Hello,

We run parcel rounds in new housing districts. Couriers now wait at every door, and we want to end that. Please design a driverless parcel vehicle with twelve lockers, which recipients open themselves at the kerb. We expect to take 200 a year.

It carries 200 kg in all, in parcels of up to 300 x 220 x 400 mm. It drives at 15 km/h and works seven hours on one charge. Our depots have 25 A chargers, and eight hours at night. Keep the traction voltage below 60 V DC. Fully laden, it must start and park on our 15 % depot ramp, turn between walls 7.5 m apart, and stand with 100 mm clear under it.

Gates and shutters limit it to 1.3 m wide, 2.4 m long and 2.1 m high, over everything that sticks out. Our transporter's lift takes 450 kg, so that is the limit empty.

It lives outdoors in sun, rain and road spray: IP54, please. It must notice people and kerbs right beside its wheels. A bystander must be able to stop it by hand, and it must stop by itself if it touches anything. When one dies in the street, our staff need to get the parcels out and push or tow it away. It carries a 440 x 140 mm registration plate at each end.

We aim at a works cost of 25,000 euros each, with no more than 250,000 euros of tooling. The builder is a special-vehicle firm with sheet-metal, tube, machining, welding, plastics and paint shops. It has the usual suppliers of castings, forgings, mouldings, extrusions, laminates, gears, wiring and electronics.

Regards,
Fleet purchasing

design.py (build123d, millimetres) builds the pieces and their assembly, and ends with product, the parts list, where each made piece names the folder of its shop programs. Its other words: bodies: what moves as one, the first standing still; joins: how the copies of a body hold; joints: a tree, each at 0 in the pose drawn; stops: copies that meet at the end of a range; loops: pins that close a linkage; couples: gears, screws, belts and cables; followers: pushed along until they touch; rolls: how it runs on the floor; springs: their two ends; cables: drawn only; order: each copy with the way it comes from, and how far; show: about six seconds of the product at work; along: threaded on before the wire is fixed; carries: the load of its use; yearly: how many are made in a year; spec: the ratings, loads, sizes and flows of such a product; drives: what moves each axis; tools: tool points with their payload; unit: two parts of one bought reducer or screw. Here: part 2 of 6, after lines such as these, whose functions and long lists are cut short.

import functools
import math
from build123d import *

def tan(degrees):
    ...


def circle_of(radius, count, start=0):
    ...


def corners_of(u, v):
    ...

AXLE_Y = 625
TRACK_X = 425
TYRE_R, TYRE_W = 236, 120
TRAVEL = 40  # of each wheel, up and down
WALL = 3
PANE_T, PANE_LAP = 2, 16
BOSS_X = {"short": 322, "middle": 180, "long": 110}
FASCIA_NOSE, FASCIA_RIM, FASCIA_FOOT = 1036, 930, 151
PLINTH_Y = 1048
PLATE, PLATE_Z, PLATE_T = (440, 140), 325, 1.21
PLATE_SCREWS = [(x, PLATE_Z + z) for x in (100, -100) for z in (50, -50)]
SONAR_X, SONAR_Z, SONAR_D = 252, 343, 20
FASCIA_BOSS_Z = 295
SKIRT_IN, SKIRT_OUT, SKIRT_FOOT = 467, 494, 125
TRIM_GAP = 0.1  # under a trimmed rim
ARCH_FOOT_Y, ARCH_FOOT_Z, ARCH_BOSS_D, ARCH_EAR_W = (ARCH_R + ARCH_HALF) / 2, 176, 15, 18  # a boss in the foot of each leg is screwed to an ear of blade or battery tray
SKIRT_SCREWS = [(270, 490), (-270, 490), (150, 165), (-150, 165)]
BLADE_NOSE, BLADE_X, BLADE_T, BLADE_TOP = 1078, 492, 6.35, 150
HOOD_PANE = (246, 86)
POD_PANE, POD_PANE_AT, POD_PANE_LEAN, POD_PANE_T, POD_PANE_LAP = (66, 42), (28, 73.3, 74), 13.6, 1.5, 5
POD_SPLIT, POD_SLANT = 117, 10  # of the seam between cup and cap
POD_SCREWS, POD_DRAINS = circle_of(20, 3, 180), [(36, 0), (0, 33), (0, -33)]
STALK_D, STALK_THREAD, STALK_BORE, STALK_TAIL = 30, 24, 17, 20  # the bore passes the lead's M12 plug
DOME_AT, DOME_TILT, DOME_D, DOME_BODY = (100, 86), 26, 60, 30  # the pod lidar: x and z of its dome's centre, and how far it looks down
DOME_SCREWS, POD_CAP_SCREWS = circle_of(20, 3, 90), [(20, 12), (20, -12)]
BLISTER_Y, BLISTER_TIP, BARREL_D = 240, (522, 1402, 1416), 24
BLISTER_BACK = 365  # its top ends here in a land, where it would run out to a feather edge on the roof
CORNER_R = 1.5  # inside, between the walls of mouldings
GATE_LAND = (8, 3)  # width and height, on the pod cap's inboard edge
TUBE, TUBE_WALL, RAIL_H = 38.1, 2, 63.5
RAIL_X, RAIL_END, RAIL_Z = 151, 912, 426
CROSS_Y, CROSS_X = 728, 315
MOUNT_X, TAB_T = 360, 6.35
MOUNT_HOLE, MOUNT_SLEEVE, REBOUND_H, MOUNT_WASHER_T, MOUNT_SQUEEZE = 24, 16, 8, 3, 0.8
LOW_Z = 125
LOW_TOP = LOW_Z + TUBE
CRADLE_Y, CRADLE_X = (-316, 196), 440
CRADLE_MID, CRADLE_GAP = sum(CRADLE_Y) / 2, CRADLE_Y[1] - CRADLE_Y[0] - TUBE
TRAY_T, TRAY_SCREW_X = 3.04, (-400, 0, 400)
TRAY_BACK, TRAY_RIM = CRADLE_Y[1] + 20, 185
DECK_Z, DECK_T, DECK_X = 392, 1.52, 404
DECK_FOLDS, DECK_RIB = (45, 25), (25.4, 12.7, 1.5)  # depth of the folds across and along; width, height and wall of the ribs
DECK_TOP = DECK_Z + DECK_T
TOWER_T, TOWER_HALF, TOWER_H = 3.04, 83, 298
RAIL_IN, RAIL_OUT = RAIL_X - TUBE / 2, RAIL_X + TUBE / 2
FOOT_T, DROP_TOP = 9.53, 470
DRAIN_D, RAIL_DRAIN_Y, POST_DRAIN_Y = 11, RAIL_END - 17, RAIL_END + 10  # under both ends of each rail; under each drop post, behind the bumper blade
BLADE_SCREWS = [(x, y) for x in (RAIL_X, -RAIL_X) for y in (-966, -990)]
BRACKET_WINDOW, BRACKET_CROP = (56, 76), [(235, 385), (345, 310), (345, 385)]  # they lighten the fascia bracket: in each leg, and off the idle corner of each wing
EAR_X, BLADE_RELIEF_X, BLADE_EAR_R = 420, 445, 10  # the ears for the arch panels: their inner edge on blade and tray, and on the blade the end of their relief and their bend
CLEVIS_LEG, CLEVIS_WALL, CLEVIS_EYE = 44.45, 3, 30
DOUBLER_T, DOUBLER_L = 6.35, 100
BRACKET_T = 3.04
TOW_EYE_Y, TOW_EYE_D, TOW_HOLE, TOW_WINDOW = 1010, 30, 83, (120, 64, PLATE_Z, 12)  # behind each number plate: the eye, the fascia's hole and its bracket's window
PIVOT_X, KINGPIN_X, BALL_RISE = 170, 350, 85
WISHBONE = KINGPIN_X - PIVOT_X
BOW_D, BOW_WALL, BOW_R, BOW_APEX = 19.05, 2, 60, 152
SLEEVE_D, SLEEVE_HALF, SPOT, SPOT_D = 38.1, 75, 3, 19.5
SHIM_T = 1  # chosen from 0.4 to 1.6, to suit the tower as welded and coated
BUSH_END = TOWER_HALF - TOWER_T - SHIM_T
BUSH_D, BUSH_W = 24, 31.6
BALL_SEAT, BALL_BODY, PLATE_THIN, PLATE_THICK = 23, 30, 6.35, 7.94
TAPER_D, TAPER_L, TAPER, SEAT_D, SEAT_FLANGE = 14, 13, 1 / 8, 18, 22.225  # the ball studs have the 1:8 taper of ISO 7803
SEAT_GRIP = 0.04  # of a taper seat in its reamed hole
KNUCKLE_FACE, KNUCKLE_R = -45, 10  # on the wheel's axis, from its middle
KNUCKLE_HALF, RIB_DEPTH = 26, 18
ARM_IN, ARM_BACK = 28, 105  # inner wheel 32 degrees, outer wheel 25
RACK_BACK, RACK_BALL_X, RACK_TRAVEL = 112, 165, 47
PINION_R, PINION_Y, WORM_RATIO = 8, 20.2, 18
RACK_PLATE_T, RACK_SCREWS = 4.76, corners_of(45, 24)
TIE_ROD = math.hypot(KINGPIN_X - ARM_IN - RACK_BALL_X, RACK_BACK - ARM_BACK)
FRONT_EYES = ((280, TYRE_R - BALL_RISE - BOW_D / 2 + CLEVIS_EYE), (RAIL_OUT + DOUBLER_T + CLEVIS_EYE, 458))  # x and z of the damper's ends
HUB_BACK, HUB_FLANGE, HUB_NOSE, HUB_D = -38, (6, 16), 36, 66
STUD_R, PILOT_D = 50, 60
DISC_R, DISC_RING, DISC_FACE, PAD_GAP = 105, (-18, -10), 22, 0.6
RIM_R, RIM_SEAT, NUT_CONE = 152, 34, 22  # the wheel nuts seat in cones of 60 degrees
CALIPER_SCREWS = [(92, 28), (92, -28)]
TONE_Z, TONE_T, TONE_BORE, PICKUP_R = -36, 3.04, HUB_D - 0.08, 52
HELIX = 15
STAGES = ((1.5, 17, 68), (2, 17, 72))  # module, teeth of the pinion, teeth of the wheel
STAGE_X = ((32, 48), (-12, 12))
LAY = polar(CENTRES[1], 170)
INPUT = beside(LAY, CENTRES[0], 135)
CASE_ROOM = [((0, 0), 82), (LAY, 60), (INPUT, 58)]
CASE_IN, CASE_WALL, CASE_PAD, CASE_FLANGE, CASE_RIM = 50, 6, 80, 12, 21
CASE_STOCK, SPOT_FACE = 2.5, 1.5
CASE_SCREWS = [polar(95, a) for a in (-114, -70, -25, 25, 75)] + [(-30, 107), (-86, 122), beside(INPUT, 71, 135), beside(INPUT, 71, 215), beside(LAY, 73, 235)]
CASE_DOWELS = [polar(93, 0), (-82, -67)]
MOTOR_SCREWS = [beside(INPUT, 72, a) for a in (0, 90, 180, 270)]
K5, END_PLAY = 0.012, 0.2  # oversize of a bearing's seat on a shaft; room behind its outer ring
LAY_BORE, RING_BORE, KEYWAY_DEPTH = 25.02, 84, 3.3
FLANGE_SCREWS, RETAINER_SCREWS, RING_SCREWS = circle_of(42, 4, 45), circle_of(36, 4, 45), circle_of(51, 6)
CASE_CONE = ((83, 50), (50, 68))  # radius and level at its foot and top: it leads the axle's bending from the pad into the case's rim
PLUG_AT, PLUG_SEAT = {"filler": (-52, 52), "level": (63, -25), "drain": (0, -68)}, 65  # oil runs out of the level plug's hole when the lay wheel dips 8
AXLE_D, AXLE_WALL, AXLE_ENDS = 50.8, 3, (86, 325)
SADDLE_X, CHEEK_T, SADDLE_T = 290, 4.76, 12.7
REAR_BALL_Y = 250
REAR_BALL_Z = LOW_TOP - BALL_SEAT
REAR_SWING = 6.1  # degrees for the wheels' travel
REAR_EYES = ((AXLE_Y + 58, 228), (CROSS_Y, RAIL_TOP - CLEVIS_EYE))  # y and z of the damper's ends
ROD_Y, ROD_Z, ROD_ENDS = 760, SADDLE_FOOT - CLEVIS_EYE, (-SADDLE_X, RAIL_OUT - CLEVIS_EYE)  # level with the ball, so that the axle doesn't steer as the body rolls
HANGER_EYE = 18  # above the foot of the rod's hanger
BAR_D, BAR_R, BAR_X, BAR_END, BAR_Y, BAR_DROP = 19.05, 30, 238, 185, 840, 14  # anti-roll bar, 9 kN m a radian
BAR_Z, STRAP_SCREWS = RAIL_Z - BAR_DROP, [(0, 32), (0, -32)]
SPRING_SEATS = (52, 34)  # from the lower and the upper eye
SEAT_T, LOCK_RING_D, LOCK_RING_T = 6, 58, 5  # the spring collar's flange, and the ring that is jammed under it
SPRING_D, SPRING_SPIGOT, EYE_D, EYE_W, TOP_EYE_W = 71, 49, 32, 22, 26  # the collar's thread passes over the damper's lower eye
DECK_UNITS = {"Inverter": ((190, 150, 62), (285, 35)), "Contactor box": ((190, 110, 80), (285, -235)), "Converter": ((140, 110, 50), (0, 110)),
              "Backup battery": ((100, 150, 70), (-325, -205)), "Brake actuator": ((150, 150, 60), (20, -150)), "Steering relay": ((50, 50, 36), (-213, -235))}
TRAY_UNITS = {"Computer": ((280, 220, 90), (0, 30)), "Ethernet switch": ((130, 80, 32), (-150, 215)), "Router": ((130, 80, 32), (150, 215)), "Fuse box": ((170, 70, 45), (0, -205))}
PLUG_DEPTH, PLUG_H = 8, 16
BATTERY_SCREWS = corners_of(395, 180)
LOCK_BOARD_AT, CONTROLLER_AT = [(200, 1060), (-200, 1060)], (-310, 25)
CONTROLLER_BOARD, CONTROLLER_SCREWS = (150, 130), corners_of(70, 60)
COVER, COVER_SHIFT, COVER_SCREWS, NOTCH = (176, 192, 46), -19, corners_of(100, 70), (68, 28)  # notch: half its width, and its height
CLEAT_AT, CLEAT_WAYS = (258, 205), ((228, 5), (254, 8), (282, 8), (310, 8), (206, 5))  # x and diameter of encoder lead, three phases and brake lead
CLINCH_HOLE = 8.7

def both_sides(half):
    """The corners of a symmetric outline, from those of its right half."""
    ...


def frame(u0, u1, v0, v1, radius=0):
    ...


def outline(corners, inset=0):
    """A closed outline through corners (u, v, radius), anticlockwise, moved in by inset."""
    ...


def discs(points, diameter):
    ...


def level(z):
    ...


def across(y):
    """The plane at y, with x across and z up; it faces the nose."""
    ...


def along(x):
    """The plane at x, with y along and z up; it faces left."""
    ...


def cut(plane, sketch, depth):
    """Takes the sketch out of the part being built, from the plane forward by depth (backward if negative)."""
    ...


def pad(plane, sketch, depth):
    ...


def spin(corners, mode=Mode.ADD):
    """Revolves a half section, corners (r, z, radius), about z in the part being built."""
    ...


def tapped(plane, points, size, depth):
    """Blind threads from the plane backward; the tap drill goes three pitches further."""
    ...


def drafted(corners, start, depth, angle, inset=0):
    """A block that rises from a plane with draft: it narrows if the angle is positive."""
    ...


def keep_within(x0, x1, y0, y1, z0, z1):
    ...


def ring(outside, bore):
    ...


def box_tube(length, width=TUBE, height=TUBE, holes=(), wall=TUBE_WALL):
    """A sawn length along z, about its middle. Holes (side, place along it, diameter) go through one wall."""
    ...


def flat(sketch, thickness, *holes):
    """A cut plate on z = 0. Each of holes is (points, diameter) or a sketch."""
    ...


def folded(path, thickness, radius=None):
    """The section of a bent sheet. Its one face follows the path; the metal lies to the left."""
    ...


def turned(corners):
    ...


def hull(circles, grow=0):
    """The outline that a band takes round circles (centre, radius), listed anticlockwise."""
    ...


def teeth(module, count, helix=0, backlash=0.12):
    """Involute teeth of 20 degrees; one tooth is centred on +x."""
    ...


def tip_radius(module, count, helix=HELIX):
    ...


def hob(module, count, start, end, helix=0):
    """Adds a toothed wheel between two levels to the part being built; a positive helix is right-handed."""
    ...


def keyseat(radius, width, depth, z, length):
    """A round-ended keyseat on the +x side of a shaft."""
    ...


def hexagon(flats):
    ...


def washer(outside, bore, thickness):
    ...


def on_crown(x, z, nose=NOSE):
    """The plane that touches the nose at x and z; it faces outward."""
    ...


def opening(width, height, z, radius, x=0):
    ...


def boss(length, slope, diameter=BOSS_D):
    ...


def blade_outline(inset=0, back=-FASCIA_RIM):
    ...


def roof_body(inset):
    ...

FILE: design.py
def make_hood_window():
    with BuildPart() as pane:
        pad(Plane.XY, opening(HOOD_PANE[0] - 1, HOOD_PANE[1] - 1, -1, 10), PANE_T)
    return pane.part


def pod_loft(rows, inset=0, drop=0):
    """A faceted body through rows (plane, inner x, outer x, half length, corner radius) about the pod's stalk."""
    with BuildPart() as body:
        loft([plane.offset(-drop) * outline(frame(x0, x1, -half, half, r), inset) for plane, x0, x1, half, r in rows], ruled=True)
    return body.part


POD_SEAM = level(POD_SPLIT).rotated((0, -POD_SLANT, 0))
POD_CUP = [(level(0), -34, 46, 42, 22), (level(52), -74, 82, 68, 26), (POD_SEAM, -92, 127, 85, 28)]
POD_CAP = [(level(0), *POD_CUP[-1][1:]), (level(42), -58, 86, 65, 26), (level(72), 0, 44, 24, 16)]
POD_WINDOWS = {way: Plane((POD_PANE_AT[0], s * POD_PANE_AT[1], POD_PANE_AT[2]), x_dir=(-s, 0, 0), z_dir=(0, s, -tan(POD_PANE_LEAN))).offset(-POD_PANE_T) for way, s in (("-Y", -1), ("+Y", 1))}
DOME_SEAT = Plane((DOME_AT[0], 0, DOME_AT[1]), x_dir=(0, 1, 0), z_dir=(1, 0, -tan(DOME_TILT))).offset(-DOME_BODY)
POD_CROWN, POD_CROWN_T = POD_CAP[-1][0], 2.4


def pod_cup_room():
    """The inside, with the holes in the floor."""
    with BuildPart() as room:
        add(pod_loft(POD_CUP, 3.3))
        split(bisect_by=level(WALL))
        fillet(room.faces().sort_by(Axis.Z)[0].edges(), CORNER_R)
        pad(Plane.XY, discs(POD_SCREWS, 4.5) + discs([(0, 0)], STALK_BORE + 1) + discs(POD_DRAINS, 6), WALL)
    return room.part


def pod_cap_room():
    return pod_loft(POD_CAP, 2, POD_CROWN_T)


def pod_cap_outside():
    """Solid, with an upright land for the gate, whose vestige then stands clear of the cup."""
    half, high = GATE_LAND[0] / 2, GATE_LAND[1]
    with BuildPart() as body:
        add(pod_loft(POD_CAP))
        pad(along(POD_CAP[0][1]), outline(both_sides([(half, 0), (half - 1, high)])), high)
    return body.part


def pod_window(seat):
    """The opening and the pane's rebate round it, as a slide draws them along y."""
    w, h = POD_PANE[0] / 2 + 0.3, POD_PANE[1] / 2 + 0.3
    start = Plane(seat.origin, x_dir=seat.x_dir, z_dir=(0, seat.z_dir.Y, 0)).offset(-16)
    with BuildPart() as room:
        add(drafted(frame(-w, w, -h, h, 8), start, 110, -1))
        split(bisect_by=seat)
        add(drafted(frame(-w, w, -h, h, 8), start, 110, -1, POD_PANE_LAP))
    return room.part


def make_pod_window():
    return flat(opening(*POD_PANE, 0, 8), POD_PANE_T)


def dome_port():
    half = DOME_D / 2 + 1
    return drafted(frame(-half, half, DOME_AT[1] - half + 3, DOME_AT[1] + half - 1, half - 4), along(70), 110, -1)


def make_pod_cup():
    with BuildPart() as cup:
        add(pod_loft(POD_CUP))
        add(pod_cup_room(), mode=Mode.SUBTRACT)
        add(dome_port(), mode=Mode.SUBTRACT)
        for plane in POD_WINDOWS.values():
            add(pod_window(plane), mode=Mode.SUBTRACT)
    return cup.part


def make_pod_cap():
    with BuildPart() as cap:
        add(pod_cap_outside())
        add(pod_cap_room(), mode=Mode.SUBTRACT)
        cut(POD_CROWN, discs(POD_CAP_SCREWS, 4.5), -POD_CROWN_T)
    return cap.part


def blister_face():
    """The underside of the blister, where its camera looks down and out."""
    x, low, _ = BLISTER_TIP
    return Plane((x - 44, 0, low - 44 * tan(15)), x_dir=(0, 1, 0), z_dir=(tan(15), 0, -1))


def blister_body(inset):
    x, low, high = BLISTER_TIP
    with BuildPart() as body:
        pad(across(150), outline([(x - 200, low - 200 * tan(15)), (x, low, 5), (x, high, 5), (x - 200, high + 200 * tan(9))], inset), 300)
        extrude(level(1340) * outline([(x - 210, -137), (x + 8, -50, 30), (x + 8, 50, 30), (x - 210, 137)], inset), 120, mode=Mode.INTERSECT)
        flanks = body.faces().filter_by(lambda f: abs(f.normal_at().Y) > 0.1).edges()
        fillet(flanks.filter_by(Axis.Z, reverse=True), CORNER_R + WALL - inset)
    return body.part


def blister_outside():
    """Solid, as it stands on the roof."""
    with BuildPart() as body:
        add(blister_body(0))
        add(roof_body(-TRIM_GAP), mode=Mode.SUBTRACT)
        split(bisect_by=along(BLISTER_BACK))
    return body.part


def make_blister():
    with BuildPart() as blister:
        add(blister_outside())
        add(blister_body(WALL), mode=Mode.SUBTRACT)
        cut(blister_face(), discs([(0, 0)], BARREL_D), -WALL)
    return blister.part


# Chassis frame

def make_rail():
    return box_tube(2 * RAIL_END, TUBE, RAIL_H, [((0, -1), BAR_Y + v, 11) for _, v in STRAP_SCREWS] + [((0, -1), s * RAIL_DRAIN_Y, DRAIN_D) for s in (1, -1)])


def make_rail_doubler():
    """It takes the front spring's load to the corners of the rail."""
    return flat(opening(DOUBLER_L, RAIL_H - 2 * (TUBE_WALL + 1), 0, 12), DOUBLER_T)


def make_cross_member():
    return box_tube(2 * CROSS_X)


def make_mount_tab():
    return flat(outline(frame(-90, 25, -25, 25, 10)), TAB_T, ([(0, 0)], MOUNT_HOLE))


def make_drop_post():
    return box_tube(DROP_TOP - BLADE_TOP - FOOT_T)


def make_post_foot():
    return flat(outline(both_sides([(13, -1004, 8), (27, -955, 8), (27, -904, 8)])), FOOT_T, ([(0, y) for _, y in BLADE_SCREWS[:2]], 8), ([(0, -POST_DRAIN_Y)], DRAIN_D))


def make_tow_eye():
    """Between the drop posts."""
    corners = [(0, -TOW_EYE_Y - 36, 28), (RAIL_IN, -RAIL_END - 32), (RAIL_IN, -RAIL_END - 4), (30, 28 - TOW_EYE_Y, 20)]
    return flat(outline(both_sides(corners)), PLATE_THIN, ([(0, -TOW_EYE_Y)], TOW_EYE_D))


def make_tower():
    with BuildPart() as tower:
        pad(level(RAIL_Z - TOWER_H), folded([(194, TOWER_HALF), (RAIL_IN, TOWER_HALF), (RAIL_IN, -TOWER_HALF), (194, -TOWER_HALF)], TOWER_T, 3.5), TOWER_H)
        cut(across(100), discs([(PIVOT_X, TYRE_R + z) for z in (BALL_RISE, -BALL_RISE)], 10.3), 200)
        cut(along(RAIL_IN), opening(90, 150, 300, 25), 10)
    return tower.part


LOWER_RAIL = (-AXLE_Y - TOWER_HALF, CRADLE_Y[0] - TUBE / 2)


def make_lower_rail():
    return box_tube(LOWER_RAIL[1] - LOWER_RAIL[0])


def make_front_tie():
    return box_tube(2 * (RAIL_IN - TUBE))


def make_cradle_tube():
    return box_tube(2 * CRADLE_X, holes=[((0, -1), x, 11) for x in TRAY_SCREW_X])


def make_cradle_post():
    return box_tube(RAIL_Z - LOW_TOP)


def unit_feet(size, at=(0, 0)):
    """The screw holes of a box with a flange at each end: at all four corners, or on one diagonal of a small box."""
    feet = corners_of(size[0] / 2 + 8, size[1] / 2 - 14)
    return [(at[0] + u, at[1] + v) for u, v in (feet if size[1] > 60 else feet[::2])]


def by_controller(points, shift=0):
    """Places on the deck, from places on the controller, whose plugs look to the middle of the vehicle."""
    return [(CONTROLLER_AT[0] - v - shift, CONTROLLER_AT[1] + u) for u, v in points]


DECK_SCREWS = [p for unit in DECK_UNITS.values() for p in unit_feet(*unit)] + by_controller(COVER_SCREWS, COVER_SHIFT)
UNIT_SCREWS = [p for unit in TRAY_UNITS.values() for p in unit_feet(*unit)]


def make_deck():
    """A pan, upside down."""
    front, back, bend = CRADLE_MID - CRADLE_GAP / 2, CRADLE_MID + CRADLE_GAP / 2, 2 * DECK_T
    deep, shallow = (DECK_TOP - fold for fold in DECK_FOLDS)
    with BuildPart() as deck:
        pad(along(bend - DECK_X), folded([(back, deep), (back, DECK_TOP), (front, DECK_TOP), (front, deep)], DECK_T), 2 * (DECK_X - bend))
        pad(across(back - bend), folded([(DECK_X, shallow), (DECK_X, DECK_TOP), (-DECK_X, DECK_TOP), (-DECK_X, shallow)], DECK_T), CRADLE_GAP - 2 * bend)
        cut(level(DECK_Z), discs(DECK_SCREWS, CLINCH_HOLE), DECK_T)
        cut(level(DECK_Z), discs(by_controller(CONTROLLER_SCREWS), 4.2), DECK_T)
    return deck.part


def make_deck_rib():
    """Under the deck, from post to post."""
    width, height, wall = DECK_RIB
    return box_tube(CRADLE_GAP - 4 * DECK_T, width, height, wall=wall)


CLEAT_SCREWS = [(CLEAT_AT[0] + u, CLEAT_AT[1]) for u in (72, -72)]


def make_cleat_bracket():
    back = CRADLE_MID + CRADLE_GAP / 2
    with BuildPart() as bracket:
        pad(along(CLEAT_AT[0] - 82), folded([(CLEAT_AT[1] + 12, DECK_TOP), (back, DECK_TOP), (back, DECK_Z - 22)], DECK_T), 164)
        cut(level(DECK_Z), discs(CLEAT_SCREWS, CLINCH_HOLE), DECK_T)
    return bracket.part


def make_cable_cleat():
    """It grips the motor's cables where they leave the frame for the sprung axle."""
    x, y = CLEAT_AT
    with BuildPart() as cleat:
        pad(level(DECK_TOP), opening(158, 14, y, 3, x), 3)
        pad(level(DECK_TOP), opening(126, 14, y, 3, x), PLUG_H + 10)
        for u, d in CLEAT_WAYS:
            cut(across(y + 7), discs([(u, DECK_TOP + PLUG_H)], d), 14)
        cut(level(DECK_TOP), discs(CLEAT_SCREWS, 6.6), 3)
    return cleat.part


def make_harness_bar():
    """Between the rails, with holes for the ties of the cables that run along them."""
    return flat(outline(frame(-RAIL_IN, RAIL_IN, -12, 12)), BRACKET_T, ([(x, 0) for x in range(-120, 121, 20)], 7))


def make_rack_plate():
    return flat(outline(frame(-122, 122, -40, 40, 6)), RACK_PLATE_T, (RACK_SCREWS, 9))


def make_ball_bracket():
    back = CRADLE_Y[1] - REAR_BALL_Y - 13
    return flat(outline(both_sides([(60, back, 5), (60, back + 34, 5), (18, 22, 14)])), PLATE_THICK, ([(0, 0)], SEAT_D))


def channel(length, eye):
    """A sawn channel along z; its back lies at y = 0 and its legs point to +y."""
    half = TUBE / 2
    with BuildPart() as bar:
        pad(Plane.XY, outline(frame(-half, half, 0, CLEVIS_LEG)), length)
        cut(Plane.XY, outline(frame(CLEVIS_WALL - half, half - CLEVIS_WALL, CLEVIS_WALL, CLEVIS_LEG)), length)
        cut(along(-half), discs([(CLEVIS_EYE, eye)], 10.3), TUBE)
    return bar.part


def make_clevis():
    return channel(32, 16)


def make_rod_hanger():
    return channel(RAIL_Z - ROD_Z + HANGER_EYE, HANGER_EYE)


def make_hanger_brace():
    """From the foot of the rod's hanger up to the other rail."""
    return flat(outline([(RAIL_OUT, ROD_Z + 20), (RAIL_OUT, ROD_Z + 58), (10 - RAIL_IN, RAIL_Z), (-RAIL_OUT, RAIL_Z)]), CHEEK_T)


FASCIA_SEAT = RAIL_END + TUBE + BRACKET_T
FASCIA_BOSSES = [(s * BOSS_X["short"], FASCIA_BOSS_Z) for s in (1, -1)]


def make_fascia_bracket():
    back, front = -RAIL_END - TUBE, WALL - PLINTH_Y + BRACKET_T
    path = [(345, back), (124, back), (124, front), (-124, front), (-124, back), (-345, back)]
    with BuildPart() as bracket:
        pad(level(PLATE_Z - 60), folded(path, BRACKET_T), 120)
        cut(across(front), discs(PLATE_SCREWS, CLINCH_HOLE), BRACKET_T)
        cut(across(front), opening(*TOW_WINDOW), BRACKET_T)
        cut(across(back), discs(FASCIA_BOSSES, 5.5), BRACKET_T)
        cut(across(back), discs([(SONAR_X, SONAR_Z), (-SONAR_X, SONAR_Z)], 24), BRACKET_T)
        cut(along(-SONAR_X), opening(*BRACKET_WINDOW, PLATE_Z, 12, (back + front) / 2), 2 * SONAR_X)
        for side in (1, -1):
            cut(across(back), outline([(side * x, z) for x, z in BRACKET_CROP][::side]), BRACKET_T)
    return bracket.part


def fascia_boss_end():
    seat = on_crown(BOSS_X["short"], 0, FASCIA_NOSE - WALL)
    return -seat.origin.Y - FASCIA_SEAT - 0.05, math.degrees(math.asin(seat.z_dir.X))


def make_fascia_boss():
    return boss(*fascia_boss_end())


def make_bumper_blade():
    """An ear is bent up behind each end, for the foot of the arch panel."""
    ear_y, underside = -AXLE_Y - ARCH_FOOT_Y, BLADE_TOP - BLADE_T
    ear, back = [(EAR_X, 0), (SKIRT_IN, 0), (SKIRT_IN, TRAY_RIM - underside)], ear_y + ARCH_EAR_W / 2
    relief = FASCIA_RIM + back - ARCH_EAR_W
    with BuildPart() as blade:
        pad(Plane.XY, blade_outline(), BLADE_T)
        for side in (1, -1):
            pad(Plane.XY, outline(frame(*sorted((side * EAR_X, side * BLADE_RELIEF_X)), -FASCIA_RIM, back)), BLADE_T)
            pad(across(back), folded([(side * x, z) for x, z in ear][::side], BLADE_T, BLADE_EAR_R), ARCH_EAR_W)
            cut(Plane.XY, discs([(side * BLADE_RELIEF_X, relief / 2 - FASCIA_RIM)], relief), BLADE_T)
            cut(Plane.XY, outline(frame(*sorted((side * 195, side * 400)), -965, -890, 25)), BLADE_T)
        cut(Plane.XY, outline(frame(-105, 105, -1015, -890, 25)), BLADE_T)
        cut(Plane.XY, discs(BLADE_SCREWS, 9), BLADE_T)
        cut(along(-SKIRT_IN), discs([(ear_y, ARCH_FOOT_Z - underside)], 5.5), 2 * SKIRT_IN)
    return blade.part


TRAY_SCREWS = [(x, y) for y in CRADLE_Y for x in TRAY_SCREW_X]
TRAY_Z = LOW_Z - 1 - TRAY_T
TRAY_EAR_Y = AXLE_Y - ARCH_FOOT_Y
TRAY_HALF = TRAY_EAR_Y + ARCH_EAR_W / 2


def tray_notch():
    return outline(frame(-EAR_X, EAR_X, TRAY_BACK, TRAY_HALF + 30, 25))


def make_battery_tray():
    """Behind the cradle its sides run on as angles, to the feet of the rear arch panels."""
    with BuildPart() as tray:
        pad(across(TRAY_HALF), folded([(-SKIRT_IN, TRAY_RIM), (-SKIRT_IN, TRAY_Z), (SKIRT_IN, TRAY_Z), (SKIRT_IN, TRAY_RIM)], TRAY_T), 2 * TRAY_HALF)
        cut(level(TRAY_Z), tray_notch(), TRAY_T)
        cut(along(-SKIRT_IN), discs([(TRAY_EAR_Y, ARCH_FOOT_Z), (-TRAY_EAR_Y, ARCH_FOOT_Z)], 5.5), 2 * SKIRT_IN)
        cut(level(TRAY_Z), discs(TRAY_SCREWS + [(x, CRADLE_MID + y) for x, y in BATTERY_SCREWS], 9), TRAY_T)
        cut(along(-SKIRT_IN), discs(SKIRT_SCREWS[2:], 3.9), 2 * SKIRT_IN)
    return tray.part


# Front suspension

def make_pivot_sleeve():
    r, half = SLEEVE_D / 2, SLEEVE_HALF
    with BuildPart() as sleeve:
        spin([(14.5, -half), (r - 0.5, -half), (r, 0.5 - half), (r, half - 0.5), (r - 0.5, half), (14.5, half), (14, half - 0.5), (14, half - 30), (12.7, half - 30),
              (12.7, 30 - half), (14, 30 - half), (14, 0.5 - half)])
        cut(along(r - SPOT), discs([(0, BOW_R), (0, -BOW_R)], SPOT_D), SPOT)
    return sleeve.part


def make_pivot_bush():
    """Rubber between steel sleeves; the inner sleeve reaches to the middle of the pivot, so that the bolt clamps both."""
    return turned([(5.05, 0), (8, 0), (8, SLEEVE_HALF - 28), (14, SLEEVE_HALF - 28), (14, SLEEVE_HALF), (17, SLEEVE_HALF), (17, BUSH_END), (5.05, BUSH_END)])


def make_pivot_shim():
    """The wishbone enters its tower with room to spare; then a shim is pushed in on each side by its tab, and the bolt goes through both."""
    return flat(outline(frame(-15, 30, -15, 15, 5)), SHIM_T, ([(0, 0)], 10.5))


def make_wishbone_bow():
    start = SLEEVE_D / 2 - SPOT
    with BuildPart() as bow:
        with BuildLine() as path:
            Line((start, -BOW_R), (BOW_APEX - BOW_R, -BOW_R))
            CenterArc((BOW_APEX - BOW_R, 0), BOW_R, -90, 180)
            Line((BOW_APEX - BOW_R, BOW_R), (start, BOW_R))
        sweep(Plane((start, -BOW_R, 0), z_dir=(1, 0, 0)) * ring(BOW_D, BOW_D - 2 * BOW_WALL), path.wire())
    return bow.part


def nose_plate(back):
    with BuildPart() as plate:
        pad(Plane.XY, hull([((BOW_APEX - BOW_R, 0), BOW_R + 4), ((WISHBONE, 0), 24)]), PLATE_THIN)
        split(bisect_by=along(back))
        cut(Plane.XY, discs([(WISHBONE, 0)], BALL_BODY), PLATE_THIN)
    return plate.part


def make_lower_nose_plate():
    return nose_plate(84)


def make_upper_nose_plate():
    return nose_plate(124)


def make_ball_socket():
    """About the ball's centre; the stud leaves toward -z."""
    seat = BOW_D / 2 + PLATE_THIN
    with BuildPart() as socket:
        spin([(0, -4), (10.3, -4), (12.5, -7), (14, -7), (BALL_BODY / 2 + 0.04, -6), (BALL_BODY / 2 + 0.04, seat), (18, seat), (18, 19), (0, 19)])
        Sphere(11.05, mode=Mode.SUBTRACT)
    return socket.part


STUD_NUT, STUD_END = BALL_SEAT + TAPER_L, BALL_SEAT + TAPER_L + 17


def on_taper(depth):
    """The corner of a stud's taper so far into its seat."""
    return (TAPER_D - TAPER * depth) / 2, -BALL_SEAT - depth


def make_ball_stud():
    with BuildPart() as stud:
        Sphere(11)
        spin([(0, -STUD_END), (5.5, -STUD_END), (6, 0.5 - STUD_END), (6, 1 - STUD_NUT), on_taper(TAPER_L - 1), on_taper(-1), (11, 1 - BALL_SEAT), (12, -20), (10, -15), (6, -13), (5.5, -8), (0, -8)])
    return stud.part


def make_taper_seat():
    """About the ball's centre; it is pressed into a plate from the nut's side, so that the plate backs its thin wall, and its flange is welded."""
    r, flange, under = (SEAT_D + SEAT_GRIP) / 2, SEAT_FLANGE / 2, -BALL_SEAT - PLATE_THICK
    return turned([on_taper(TAPER_L), (flange - 0.5, -STUD_NUT), (flange, 0.5 - STUD_NUT), (flange, under), (r, under), (r, -BALL_SEAT - 0.5), (r - 0.5, -BALL_SEAT), on_taper(0)])


def caliper_plate(half):
    """The outline that carries caliper and speed sensor, with x forward."""
    return [(-66, -32, 8), (-half, -32), (half, -32), (60, -42, 20), (105, -42, 12), (105, 42, 12), (60, 42, 20), (half, 32), (-half, 32), (-66, 32, 8)]


LUG = BALL_RISE - BALL_SEAT
KINGPIN_AT = KINGPIN_X - TRACK_X


def make_knuckle():
    tip, back = KINGPIN_AT - 20, KNUCKLE_FACE - PLATE_THICK
    with BuildPart() as knuckle:
        pad(along(-KNUCKLE_HALF), folded([(LUG, tip), (LUG, KNUCKLE_FACE), (-LUG, KNUCKLE_FACE), (-LUG, tip)], PLATE_THICK, KNUCKLE_R), 2 * KNUCKLE_HALF)
        extrude(across(LUG) * outline(frame(-30, 30, tip - 1, tip + 12)) - across(LUG) * outline(frame(-KNUCKLE_HALF, KNUCKLE_HALF, tip, 0, 12)), 2 * LUG, mode=Mode.SUBTRACT)
        pad(level(back), outline(caliper_plate(KNUCKLE_HALF)), PLATE_THICK)
        cut(level(back), discs([(0, 0)], 25.2), PLATE_THICK)
        cut(level(back), discs(CALIPER_SCREWS, 9), PLATE_THICK)
        cut(level(back), discs([(-PICKUP_R, 0)], 8), PLATE_THICK)
        cut(across(LUG), discs([(0, KINGPIN_AT)], SEAT_D), 2 * LUG)
    return knuckle.part


def make_knuckle_rib():
    """One stands in the fork along each edge, and makes a channel of it."""
    back, half, tip = KNUCKLE_FACE - PLATE_THICK, LUG - PLATE_THICK - 0.1, KINGPIN_AT - 7
    return flat(outline(both_sides([(half - 20, back - RIB_DEPTH, 12), (half - 4, tip), (half, tip), (half, back, KNUCKLE_R + 1)])), PLATE_THIN)


def make_steering_arm():
    root = TRACK_X + KNUCKLE_FACE - PLATE_THICK - KINGPIN_X
    corners = [(root, KNUCKLE_HALF), (root, 62), (-ARM_IN + 6, ARM_BACK + 30, 17), (-ARM_IN - 28, ARM_BACK, 17), (root - RIB_DEPTH - 6, KNUCKLE_HALF, 8)]
    return flat(outline(corners), PLATE_THICK, ([(-ARM_IN, ARM_BACK)], SEAT_D))


OUTER_BEARING = HUB_FLANGE[1] - 3


def make_spindle():
    back, end = KNUCKLE_FACE - PLATE_THICK + 2, OUTER_BEARING + 14
    return turned([(0, back), (12, back), (12.5, back + 0.5), (12.5, KNUCKLE_FACE), (16.5, KNUCKLE_FACE), (16.5, HUB_BACK), (12.5, HUB_BACK), (12.5, end - 0.5), (12, end), (9, end),
                   (9, end + 3), (10, end + 3), (10, end + 18), (9, end + 19), (0, end + 19)])


def hub_outside():
    r, pilot = HUB_D / 2, PILOT_D / 2 - 0.05
    return [(r - 0.5, HUB_BACK), (r, HUB_BACK + 0.5), (r, TONE_Z + TONE_T), (r + 2, TONE_Z + TONE_T), (r + 2, HUB_FLANGE[0]), (61, HUB_FLANGE[0]), (62, HUB_FLANGE[0] + 1),
            (62, HUB_FLANGE[1] - 1), (61, HUB_FLANGE[1]), (pilot, HUB_FLANGE[1]), (pilot, HUB_NOSE - 1), (pilot - 1, HUB_NOSE)]


def make_front_hub():
    seat = 25.99  # 52 N7
    with BuildPart() as hub:
        spin(hub_outside() + [(26.5, HUB_NOSE), (seat, HUB_NOSE - 0.5), (seat, OUTER_BEARING), (23, OUTER_BEARING), (23, HUB_BACK + 15), (seat, HUB_BACK + 15), (seat, HUB_BACK + 0.5), (26.5, HUB_BACK)])
        cut(level(HUB_FLANGE[0]), discs(circle_of(STUD_R, 4, 45), 12.5), 10)
    return hub.part


def make_bearing_spacer():
    length = OUTER_BEARING - HUB_BACK - 15
    return turned([(12.7, 0), (15.375, 0), (15.875, 0.5), (15.875, length - 0.5), (15.375, length), (12.7, length)])


def make_wheel_stud():
    return turned([(0, -4), (9, -4), (9, 0), (6.25, 0), (6.25, 10), (6, 10.5), (6, 40.5), (5.5, 41), (0, 41)])


def on_nut_cone(radius):
    return radius, (radius - NUT_CONE / 2) / tan(30)


def make_wheel_nut():
    with BuildPart() as fastener:
        spin([(0, on_nut_cone(7)[1]), on_nut_cone(7), on_nut_cone(10.5), (10.5, 1), (9, 1), (9, 22, 7), (0, 22)])
        pad(level(1), hexagon(19), 13)
        cut(level(16), discs([(0, 0)], 12), -24)
    return fastener.part


def make_tone_ring():
    with BuildPart() as wheel:
        pad(Plane.XY, ring(2 * PICKUP_R + 12, TONE_BORE), TONE_T)
        with BuildSketch():
            with PolarLocations(PICKUP_R + 2, 24):
                Rectangle(12, 6.5)
        extrude(amount=TONE_T, mode=Mode.SUBTRACT)
    return wheel.part


def make_speed_sensor():
    """M8 thread; its face stands 1 mm off the tone ring."""
    back = KNUCKLE_FACE - PLATE_THICK
    return turned([(0, back - 20), (4.5, back - 20), (4.5, back - 5), (6, back - 5), (6, back), (4, back), (4, TONE_Z - 1), (0, TONE_Z - 1)])


def make_brake_disc():
    with BuildPart() as disc:
        spin([(PILOT_D / 2 + 0.1, HUB_FLANGE[1]), (63, HUB_FLANGE[1]), (63, DISC_RING[0]), (DISC_R, DISC_RING[0]), (DISC_R, DISC_RING[1]), (69, DISC_RING[1]), (69, DISC_FACE), (PILOT_D / 2 + 0.1, DISC_FACE)])
        cut(level(HUB_FLANGE[1]), discs(circle_of(STUD_R, 4, 45), 13), 10)
    return disc.part


def make_brake_caliper():
    with BuildPart() as caliper:
        pad(level(KNUCKLE_FACE), outline(frame(73, 122, -42, 42, 14)), 49)
        pad(level(4), discs([(95, 0)], 38), 6)
        pad(level(KNUCKLE_FACE - 8), discs([(114, 0)], 10), 8)
        cut(level(DISC_RING[0] - PAD_GAP), discs([(0, 0)], 2 * DISC_R + 4), DISC_RING[1] - DISC_RING[0] + 2 * PAD_GAP)
        cut(level(KNUCKLE_FACE), discs(CALIPER_SCREWS, 8), 16)
    return caliper.part

def make_rim():
    """12 x 3.5 J, four studs on 100, pilot 60."""
    r = RIM_R
    with BuildPart() as rim:
        spin([(0, 50), (PILOT_D / 2 + 0.05, 50), (PILOT_D / 2 + 0.05, DISC_FACE), (68, DISC_FACE), (80, 36), (r - 16, 36), (r - 16, -20), (r - 6, -34), (r - 4, -50), (r + 13, -52), (r + 13, -46), (r, -44), (r, -30),
              (r - 11, -18), (r - 11, 18), (r, 30), (r, 44), (r + 13, 46), (r + 13, 54), (r + 2, 54), (r - 10, 45), (100, 52), (36, 50), (30, 57), (0, 59)])
        with BuildSketch(level(30)):
            with PolarLocations(0, 8):
                add(outline([(74, -9, 7), (r - 18, -36, 9), (r - 18, 36, 9), (74, 9, 7)]))
        extrude(amount=30, mode=Mode.SUBTRACT)
        cut(level(DISC_FACE), discs(circle_of(STUD_R, 4, 45), 13), 30)
        cut(level(RIM_SEAT), discs(circle_of(STUD_R, 4, 45), 30), 30)
        with Locations(*[(*p, RIM_SEAT) for p in circle_of(STUD_R, 4, 45)]):
            add(turned([(0, on_nut_cone(6)[1]), on_nut_cone(6), on_nut_cone(NUT_CONE / 2), (0, 0)]), mode=Mode.SUBTRACT)
    return rim.part


def make_tyre():
    r, half = RIM_R, TYRE_W / 2
    tread = [(TYRE_R - depth, z + step) for z in (-24, 0, 24) for depth, step in ((0, -3), (4, -2), (4, 2), (0, 3))]
    return turned([(r, -44), (r + 13, -46), (r + 36, -half, 40), (TYRE_R, 4 - half, 22), *tread, (TYRE_R, half - 4, 22), (r + 36, half, 40), (r + 13, 46), (r, 44), (r, 34),
                   (r + 36, half - 7, 30), (TYRE_R - 11, half - 11, 16), (TYRE_R - 11, 11 - half, 16), (r + 36, 7 - half, 30), (r, -34)])


def front_damper(lift=0):
    """The length between the front damper's eyes when the wheel has risen by lift."""
    arm = Vector(FRONT_EYES[0][0] - PIVOT_X, FRONT_EYES[0][1] - TYRE_R + BALL_RISE).rotate(Axis.Z, math.degrees(math.asin(lift / WISHBONE)))
    return math.dist((PIVOT_X + arm.X, TYRE_R - BALL_RISE + arm.Y), FRONT_EYES[1])


def rear_damper(lift=0):
    arm = Vector(REAR_EYES[0][0] - REAR_BALL_Y, REAR_EYES[0][1] - REAR_BALL_Z).rotate(Axis.Z, REAR_SWING * lift / TRAVEL)
    return math.dist((REAR_BALL_Y + arm.X, REAR_BALL_Z + arm.Y), REAR_EYES[1])


def strokes(damper):
    return damper() - damper(TRAVEL), damper(-TRAVEL) - damper()


def damper_body(damper):
    """Along z from the lower eye, whose axis is y. The piston meets the ends of the bore at the ends of the travel."""
    top = 22 + sum(strokes(damper)) + 10
    seat = SPRING_SEATS[0]
    with BuildPart() as body:
        pad(across(EYE_W / 2), discs([(0, 0)], EYE_D), EYE_W)
        spin([(0, 12), (10, 12), (12, 19), (18, 22), (18, seat - 10 - LOCK_RING_T), (21, seat - 8 - LOCK_RING_T), (21, seat + 25), (18, seat + 27), (18, top + 8), (6.05, top + 8), (6.05, top), (14.05, top), (14.05, 22), (0, 22)])
        cut(across(EYE_W / 2), discs([(0, 0)], BUSH_D), EYE_W)
    return body.part


def make_spring_collar():
    return turned([(21, -SEAT_T), (SPRING_D / 2, -SEAT_T), (SPRING_D / 2, 0), (SPRING_SPIGOT / 2, 0), (SPRING_SPIGOT / 2, 5), (21, 5)])


def make_collar_lock_nut():
    """A ring with four slots for a hook spanner."""
    with BuildPart() as nut:
        add(washer(LOCK_RING_D, 42, LOCK_RING_T))
        with BuildSketch(), PolarLocations(LOCK_RING_D / 2, 4):
            Rectangle(5, 6)
        extrude(amount=LOCK_RING_T, mode=Mode.SUBTRACT)
    return nut.part


def damper_rod(damper):
    piston, eye = 22 + strokes(damper)[0], damper()
    seat = eye - SPRING_SEATS[1]
    with BuildPart() as rod:
        pad(across(TOP_EYE_W / 2), discs([(0, eye)], EYE_D), TOP_EYE_W)
        spin([(0, piston), (14, piston), (14, piston + 10), (6, piston + 10), (6, seat - 14), (14, seat - 14), (16, seat - 5), (SPRING_SPIGOT / 2, seat - 5), (SPRING_SPIGOT / 2, seat),
              (SPRING_D / 2, seat), (SPRING_D / 2, seat + 4), (10, seat + 6), (10, eye - 12), (0, eye - 12)])
        cut(across(TOP_EYE_W / 2), discs([(0, eye)], BUSH_D), TOP_EYE_W)
    return rod.part


# Each spring gives about 28 N/mm at its wheel. The vehicle is drawn at its laden height, with the whole of the bump travel to spare.
SPRINGS = {"front": (front_damper, 10.5, SPRING_D, 7.5, 27), "rear": (rear_damper, 8, 66, 8.25, 46)}  # wire, outside, active coils, preload travel


def coil_spring(end):
    damper, wire, outside, *_ = SPRINGS[end]
    return washer(outside, outside - 2 * wire, damper() - sum(SPRING_SEATS))


def make_front_spring():
    return coil_spring("front")


def make_rear_spring():
    return coil_spring("rear")


def make_eye_bush():
    return turned([(5.05, -BUSH_W / 2), (9, -BUSH_W / 2), (BUSH_D / 2, -13), (BUSH_D / 2, 13), (9, BUSH_W / 2), (5.05, BUSH_W / 2)])


# Steering gear, about the middle of the rack

RACK_SEAT = LOW_TOP + RACK_PLATE_T - TYRE_R
RACK_HALF = RACK_BALL_X - 18 - RACK_TRAVEL
STEER_MOTOR = Plane((58, PINION_Y + 36, 62), x_dir=(0, 0, -1), z_dir=(1, 0, 0))


def make_steering_housing():
    with BuildPart() as housing:
        pad(along(-RACK_HALF), discs([(0, 0)], 34), 2 * RACK_HALF)
        pad(along(-70), discs([(0, 0)], 44), 140)
        pad(level(RACK_SEAT), outline(frame(-58, 58, -36, 36, 10)), 18)
        pad(level(RACK_SEAT), discs([(0, PINION_Y)], 56), 40 - RACK_SEAT)
        pad(level(40), discs([(0, PINION_Y)], 100), 44)
        pad(level(84), discs([(0, PINION_Y)], 52), 20)
        pad(STEER_MOTOR, discs([(0, 0)], 46), -70)
        cut(along(-RACK_HALF), opening(24.1, 24.1, 0, 7), 2 * RACK_HALF)
        cut(STEER_MOTOR, discs([(0, 0)], 12.1), -60)
        cut(level(-18), discs([(0, PINION_Y)], 2 * PINION_R + 0.1), 108)
        cut(level(54), discs([(0, PINION_Y)], 60.4), 16)
        cut(level(RACK_SEAT), discs(RACK_SCREWS, 8), 15)
    return housing.part


def make_steering_pinion():
    """With the worm wheel on its upper end."""
    return turned([(0, -17.9), (PINION_R, -17.9), (PINION_R, 54.2), (29.8, 54.2), (29.8, 69.8), (PINION_R, 69.8), (PINION_R, 89.9), (0, 89.9)])


def make_steering_rack():
    with BuildPart() as rack:
        pad(along(18 - RACK_BALL_X), opening(24, 24, 0, 7), 2 * RACK_BALL_X - 36)
        for side in (1, -1):
            end = Plane((side * RACK_BALL_X, 0, 0), z_dir=(side, 0, 0))
            pad(end.offset(-18), discs([(0, 0)], 32), 23)
            with Locations(end):
                Sphere(11.05, mode=Mode.SUBTRACT)
    return rack.part


def make_steering_motor():
    with BuildPart() as motor:
        spin([(6.1, 0), (40, 0), (40, 10), (38, 10), (38, 118), (30, 128), (0, 128), (0, 112), (24.4, 112), (24.4, 10), (6.1, 10)])
        pad(along(-50), opening(26, 30, 95, 4), 16)
    return motor.part


def make_steering_rotor():
    return turned([(0, -59.5), (6, -59.5), (6, 10.2), (24, 10.2), (24, 111.8), (0, 111.8)])


def make_bellows():
    start, folds = RACK_HALF - 10, 7
    step = (RACK_BALL_X - 8 - RACK_HALF) / folds / 2
    inside = [(17, start)] + [(17 + 4 * (k % 2), RACK_HALF + k * step) for k in range(2 * folds + 1)] + [(16.2, RACK_BALL_X - 6), (16.2, RACK_BALL_X + 2)]
    return turned([(r + 1.6, z) for r, z in inside] + inside[::-1])


def make_tie_rod():
    with BuildPart() as rod:
        Sphere(11)
        spin([(0, 8), (5, 8), (5, 18), (7, 24), (7, TIE_ROD - 80), (6, TIE_ROD - 80), (6, TIE_ROD - 30), (0, TIE_ROD - 30)])
    return rod.part


def make_rod_end():
    """Its shank points to -x."""
    with BuildPart() as end:
        spin([(0, -4), (10.3, -4), (12.5, -7), (16, -7), (16, 10), (10, 16), (0, 16)])
        pad(along(-55), discs([(0, 0)], 19), 42)
        Sphere(11.05, mode=Mode.SUBTRACT)
        cut(along(-55), discs([(0, 0)], 12), 32)
    return end.part


# Rear axle: z runs along the shafts, toward the left wheel

def case_band(grow):
    return hull([CASE_ROOM[0], CASE_ROOM[2], CASE_ROOM[1]], grow)


def cone(at, radius, start, end):
    """A cast boss with draft."""
    with Locations((*at, 0)):
        add(turned([(0, start), (radius + (end - start) * tan(2), start), (radius, end, 2), (0, end)]))


@functools.cache
def tapered(sketch, start, end, radius):
    """A cast block with draft; the sketch is its section at the joint."""
    with BuildPart() as block:
        pad(level(start), sketch, end - start)
        draft(block.faces().filter_by(lambda f: abs(f.normal_at().Z) < 0.5), Plane.XY, 2)
        fillet(block.faces().sort_by(Axis.Z)[-1].edges(), radius)
    return block.part


def case_room():
    return tapered(case_band(0), -CASE_STOCK, CASE_IN, 3)


@functools.cache
def case_pattern(motor_side):
    """One half, solid, with stock on its joint and its pads; it rises along z from the joint."""
    pads = CASE_PAD + CASE_STOCK
    with BuildPart() as case:
        add(tapered(case_band(CASE_RIM), -CASE_STOCK, CASE_FLANGE, 3))
        add(tapered(case_band(CASE_WALL), -CASE_STOCK, CASE_IN + CASE_WALL, 8))
        spin([(0, CASE_CONE[0][1]), CASE_CONE[0], (*CASE_CONE[1], 6), (0, CASE_CONE[1][1])])
        cone((0, 0), 38, CASE_IN - 5, pads)
        for at in FLANGE_SCREWS:
            cone(at, 10, CASE_IN - 5, pads)
        cone(LAY, 29, CASE_IN - 5, 72)
        cone(INPUT, 26, CASE_IN - 5, pads if motor_side else 70)
        if motor_side:
            for at in MOTOR_SCREWS:
                add(tapered(hull([(INPUT, 9), (at, 10.6)]), -CASE_STOCK, pads, 2))
        else:
            for at in PLUG_AT.values():
                cone(at, 11, CASE_IN - 10, PLUG_SEAT + CASE_STOCK)
    return case.part


def case_bores(motor_side):
    """Centre, diameter and end of each bore that is cut from the joint's side."""
    bores = [((0, 0), 62.03, CASE_IN + 14 + END_PLAY), ((0, 0), 47, CASE_PAD), (LAY, 47, CASE_IN + 14 + END_PLAY), (LAY, 38, CASE_IN + 16), (INPUT, 40, CASE_IN + 12 + END_PLAY)]
    return bores + [(INPUT, 30, CASE_PAD if motor_side else CASE_IN + 14)]


def case_half(motor_side):
    with BuildPart() as case:
        add(case_pattern(motor_side))
        add(case_room(), mode=Mode.SUBTRACT)
        keep_within(-300, 300, -300, 300, 0, CASE_PAD)
        for at, diameter, end in case_bores(motor_side):
            cut(Plane.XY, discs([at], diameter), end)
        cut(Plane.XY, discs(CASE_DOWELS, 6), CASE_FLANGE + 1)
        cut(Plane.XY, discs(CASE_SCREWS, 6 if motor_side else 6.6), CASE_FLANGE + 1)
        tapped(level(CASE_PAD), FLANGE_SCREWS + (MOTOR_SCREWS if motor_side else []), 8, 17)
        if not motor_side:
            cut(level(CASE_FLANGE - SPOT_FACE), discs(CASE_SCREWS, 12), 3)
            cut(level(PLUG_SEAT), discs(PLUG_AT.values(), 25), CASE_PAD - PLUG_SEAT)
            cut(level(PLUG_SEAT), discs(PLUG_AT.values(), 12), CASE_IN - 4 - PLUG_SEAT)
            mirror(about=Plane.XY, mode=Mode.REPLACE)
    return case.part


def make_motor_side_case():
    return case_half(True)


def make_far_side_case():
    return case_half(False)


def make_case_dowel():
    return turned([(0, 0), (2.4, 0), (3, 0.6), (3, 19.4), (2.4, 20), (0, 20)])


def make_diamond_pin():
    """The end that enters the far side case is relieved along x, toward the round dowel."""
    with BuildPart() as pin:
        spin([(0, 0), (2.4, 0), (2.99, 0.6), (2.99, 19.4), (2.4, 20), (0, 20)])
        cut(Plane.XY, discs([(0, 0)], 8) - outline([(1.8, 0), (1, 3.1), (-1, 3.1), (-1.8, 0), (-1, -3.1), (1, -3.1)]), 10.5)
    return pin.part


def make_oil_plug():
    with BuildPart() as plug:
        pad(Plane.XY, hexagon(17), 7)
        pad(Plane.XY, discs([(0, 0)], 12), -10)
    return plug.part


def shaft_outline(steps):
    """The half section of a solid shaft through steps (diameter, from, to), with both ends chamfered; a cone spans a gap between two steps."""
    corners = [c for d, a, b in steps for c in ((d / 2, a), (d / 2, b))]
    (r0, z0), (r1, z1) = corners[0], corners[-1]
    return [(0, z0), (r0 - 0.8, z0), (r0, z0 + 0.8), *corners[1:-1], (r1, z1 - 0.8), (r1 - 0.8, z1), (0, z1)]


PINION_X, TOOTH_CHAMFER = [(a - 1, b + 1) for a, b in STAGE_X], 1.5
INPUT_STEPS = [(17 + K5, -CASE_IN - 12, -CASE_IN), (21, -CASE_IN, CASE_IN), (17 + K5, CASE_IN, CASE_PAD - 4), (14, CASE_PAD, CASE_PAD + 32)]  # a cone leads the seal on
LAY_STEPS = [(20 + K5, -CASE_IN - 14, -CASE_IN), (28, -CASE_IN, STAGE_X[0][0] - 6), (25, STAGE_X[0][0] - 6, CASE_IN - 0.5), (20 + K5, CASE_IN - 0.5, CASE_IN + 14)]
INPUT_KEY, LAY_KEY = (7, 5, 3, CASE_PAD + 18, 20), (12.5, 8, 4, 38, 20)  # shaft radius, width, depth, middle, length


def pinion(stage, helix):
    """Adds a pinion, with the ends of its teeth chamfered, to the shaft being built."""
    (module, count, _), (start, end) = STAGES[stage], PINION_X[stage]
    hob(module, count, start, end, helix)
    tip = tip_radius(module, count)
    spin([(tip - TOOTH_CHAMFER, start), (tip + 1, start), (tip + 1, start + TOOTH_CHAMFER + 1)], Mode.SUBTRACT)
    spin([(tip - TOOTH_CHAMFER, end), (tip + 1, end - TOOTH_CHAMFER - 1), (tip + 1, end)], Mode.SUBTRACT)


def make_input_shaft():
    with BuildPart() as shaft:
        spin(shaft_outline(INPUT_STEPS))
        pinion(0, HELIX)
        keyseat(*INPUT_KEY)
    return shaft.part


def make_lay_shaft():
    with BuildPart() as shaft:
        spin(shaft_outline(LAY_STEPS))
        pinion(1, -HELIX)
        keyseat(*LAY_KEY)
    return shaft.part


def keyway(radius, width, start, end):
    cut(level(start), outline(frame(0, radius + KEYWAY_DEPTH, -width / 2, width / 2)), end - start)


def make_lay_wheel():
    with BuildPart() as wheel:
        spin([(0, STAGE_X[0][0] - 6), (20, STAGE_X[0][0] - 6), (20, STAGE_X[0][0] + 2), (18, STAGE_X[0][0] + 2), (18, CASE_IN), (0, CASE_IN)])
        hob(STAGES[0][0], STAGES[0][2], *STAGE_X[0], -HELIX)
        cut(Plane.XY, discs([(0, 0)], LAY_BORE), CASE_IN)
        keyway(12.5, 8, 0, CASE_IN)
    return wheel.part


def make_final_wheel():
    with BuildPart() as wheel:
        hob(STAGES[1][0], STAGES[1][2], *STAGE_X[1], HELIX)
        cut(level(STAGE_X[1][0]), discs([(0, 0)], RING_BORE), 24)
        cut(level(STAGE_X[1][0]), discs(RING_SCREWS, 8.5), 24)
    return wheel.part


SPLINE, SPLINE_X = (1.25, 18), (12, 40)


def make_differential_cage():
    seat = STAGE_X[1][1]
    with BuildPart() as cage:
        spin([(14.2, -CASE_IN - 14), (17.5, -CASE_IN - 14), (17.5, -CASE_IN), (21.5, -CASE_IN), (21.5, -47), (34, -44), (41.98, -30), (41.98, seat), (59, seat), (59, seat + 12), (36, seat + 12), (32, 44), (21.5, 47),
              (21.5, CASE_IN), (17.5, CASE_IN), (17.5, CASE_IN + 14), (14.2, CASE_IN + 14), (14.2, 42), (19.05, 42), (19.05, 24), (29, 20), (29, 10), (0, 10), (0, -10), (29, -10), (29, -20), (19.05, -24), (19.05, -42), (14.2, -42)])
        cut(level(seat), discs(RING_SCREWS, 8), 12)
    return cage.part


def make_side_gear():
    with BuildPart() as gear:
        spin([(0, 10.1), (28.8, 10.1), (28.8, 19.8), (19, 23.8), (19, 41.9), (0, 41.9)])
        cut(level(SPLINE_X[0] - 1), offset(teeth(*SPLINE), 0.09, kind=Kind.INTERSECTION, mode=Mode.PRIVATE), 40)
    return gear.part


BEARING_X = TRACK_X + KNUCKLE_FACE - PLATE_THICK - 15
SHAFT_D, SEAL_D, SHAFT_BAR, SHAFT_END = 25, 28, 31.75, TRACK_X + HUB_FLANGE[1] - 1
HUB_BORE, HUB_GRIP, SUPPORT_T = 24, 0.025, 2  # the hub is warmed to 140 C and shrinks on; the key is its safeguard
# The splines pass inside the seal's lip, and a cone of 20 degrees leads it on to its land
HALF_SHAFT_STEPS = [(19, SPLINE_X[0], SPLINE_X[1] + 12), (24, SPLINE_X[1] + 12, SPLINE_X[1] + 13), (SEAL_D, SPLINE_X[1] + 18.5, CASE_PAD + 10), (SHAFT_BAR, CASE_PAD + 16, BEARING_X),
                    (SHAFT_D + K5, BEARING_X, BEARING_X + 16), (HUB_BORE + HUB_GRIP, BEARING_X + 15 + SUPPORT_T, SHAFT_END)]
HUB_KEY = (HUB_BORE / 2, 8, 4, TRACK_X - 15, 56)


def make_half_shaft():
    with BuildPart() as shaft:
        spin(shaft_outline(HALF_SHAFT_STEPS))
        hob(*SPLINE, *SPLINE_X)
        keyseat(*HUB_KEY)
        tapped(level(SHAFT_END), [(0, 0)], 10, 24)
    return shaft.part


def make_axle_flange():
    with BuildPart() as flange:
        spin([(16, CASE_PAD - 6), (22.98, CASE_PAD - 6), (23.48, CASE_PAD - 5.5), (23.48, CASE_PAD), (50.8, CASE_PAD), (50.8, CASE_PAD + 10), (25.5, CASE_PAD + 10), (25.5, AXLE_ENDS[0]), (16, AXLE_ENDS[0])])
        cut(level(CASE_PAD), discs(FLANGE_SCREWS, 9), 10)
    return flange.part


def make_axle_tube():
    return washer(AXLE_D, AXLE_D - 2 * AXLE_WALL, AXLE_ENDS[1] - AXLE_ENDS[0])


def make_bearing_housing():
    start, face = AXLE_ENDS[1], BEARING_X + 15
    with BuildPart() as housing:
        spin([(18, start - 10), (21.8, start - 10), (22.3, start - 9.5), (22.3, start), (30, start), (30, face - 12), (44.45, face - 12), (44.45, face), (26.5, face), (26, face - 0.5), (26, BEARING_X), (23, BEARING_X),
              (23, BEARING_X - 3), (18, BEARING_X - 3)])
        cut(level(face - 12), discs(RETAINER_SCREWS, 6), 12)
    return housing.part


def make_bearing_retainer():
    corners = [(-66, -14, 8), (-30, -44, 20), (105, -42, 12), (105, 42, 12), (-30, 44, 20), (-66, 14, 8)]
    return flat(outline(corners), PLATE_THICK, ([(0, 0)], 46), (RETAINER_SCREWS, 6.6), (CALIPER_SCREWS, 9), ([(-PICKUP_R, 0)], 8))


def make_rear_hub():
    """Its nose passes through the retainer, and clamps the bearing's inner ring through a hardened washer."""
    back, bore = KNUCKLE_FACE - PLATE_THICK + SUPPORT_T, HUB_BORE / 2
    nose = [(bore + 0.5, back), (21.5, back), (22, back + 0.5), (22, HUB_BACK - 6), (28, HUB_BACK - 6), (28, HUB_BACK)]
    with BuildPart() as hub:
        spin(nose + hub_outside() + [(22, HUB_NOSE), (22, HUB_FLANGE[1]), (bore, HUB_FLANGE[1]), (bore, back + 0.5)])
        cut(level(HUB_FLANGE[0]), discs(circle_of(STUD_R, 4, 45), 12.5), 10)
        keyway(*HUB_KEY[:2], back, HUB_FLANGE[1])
    return hub.part
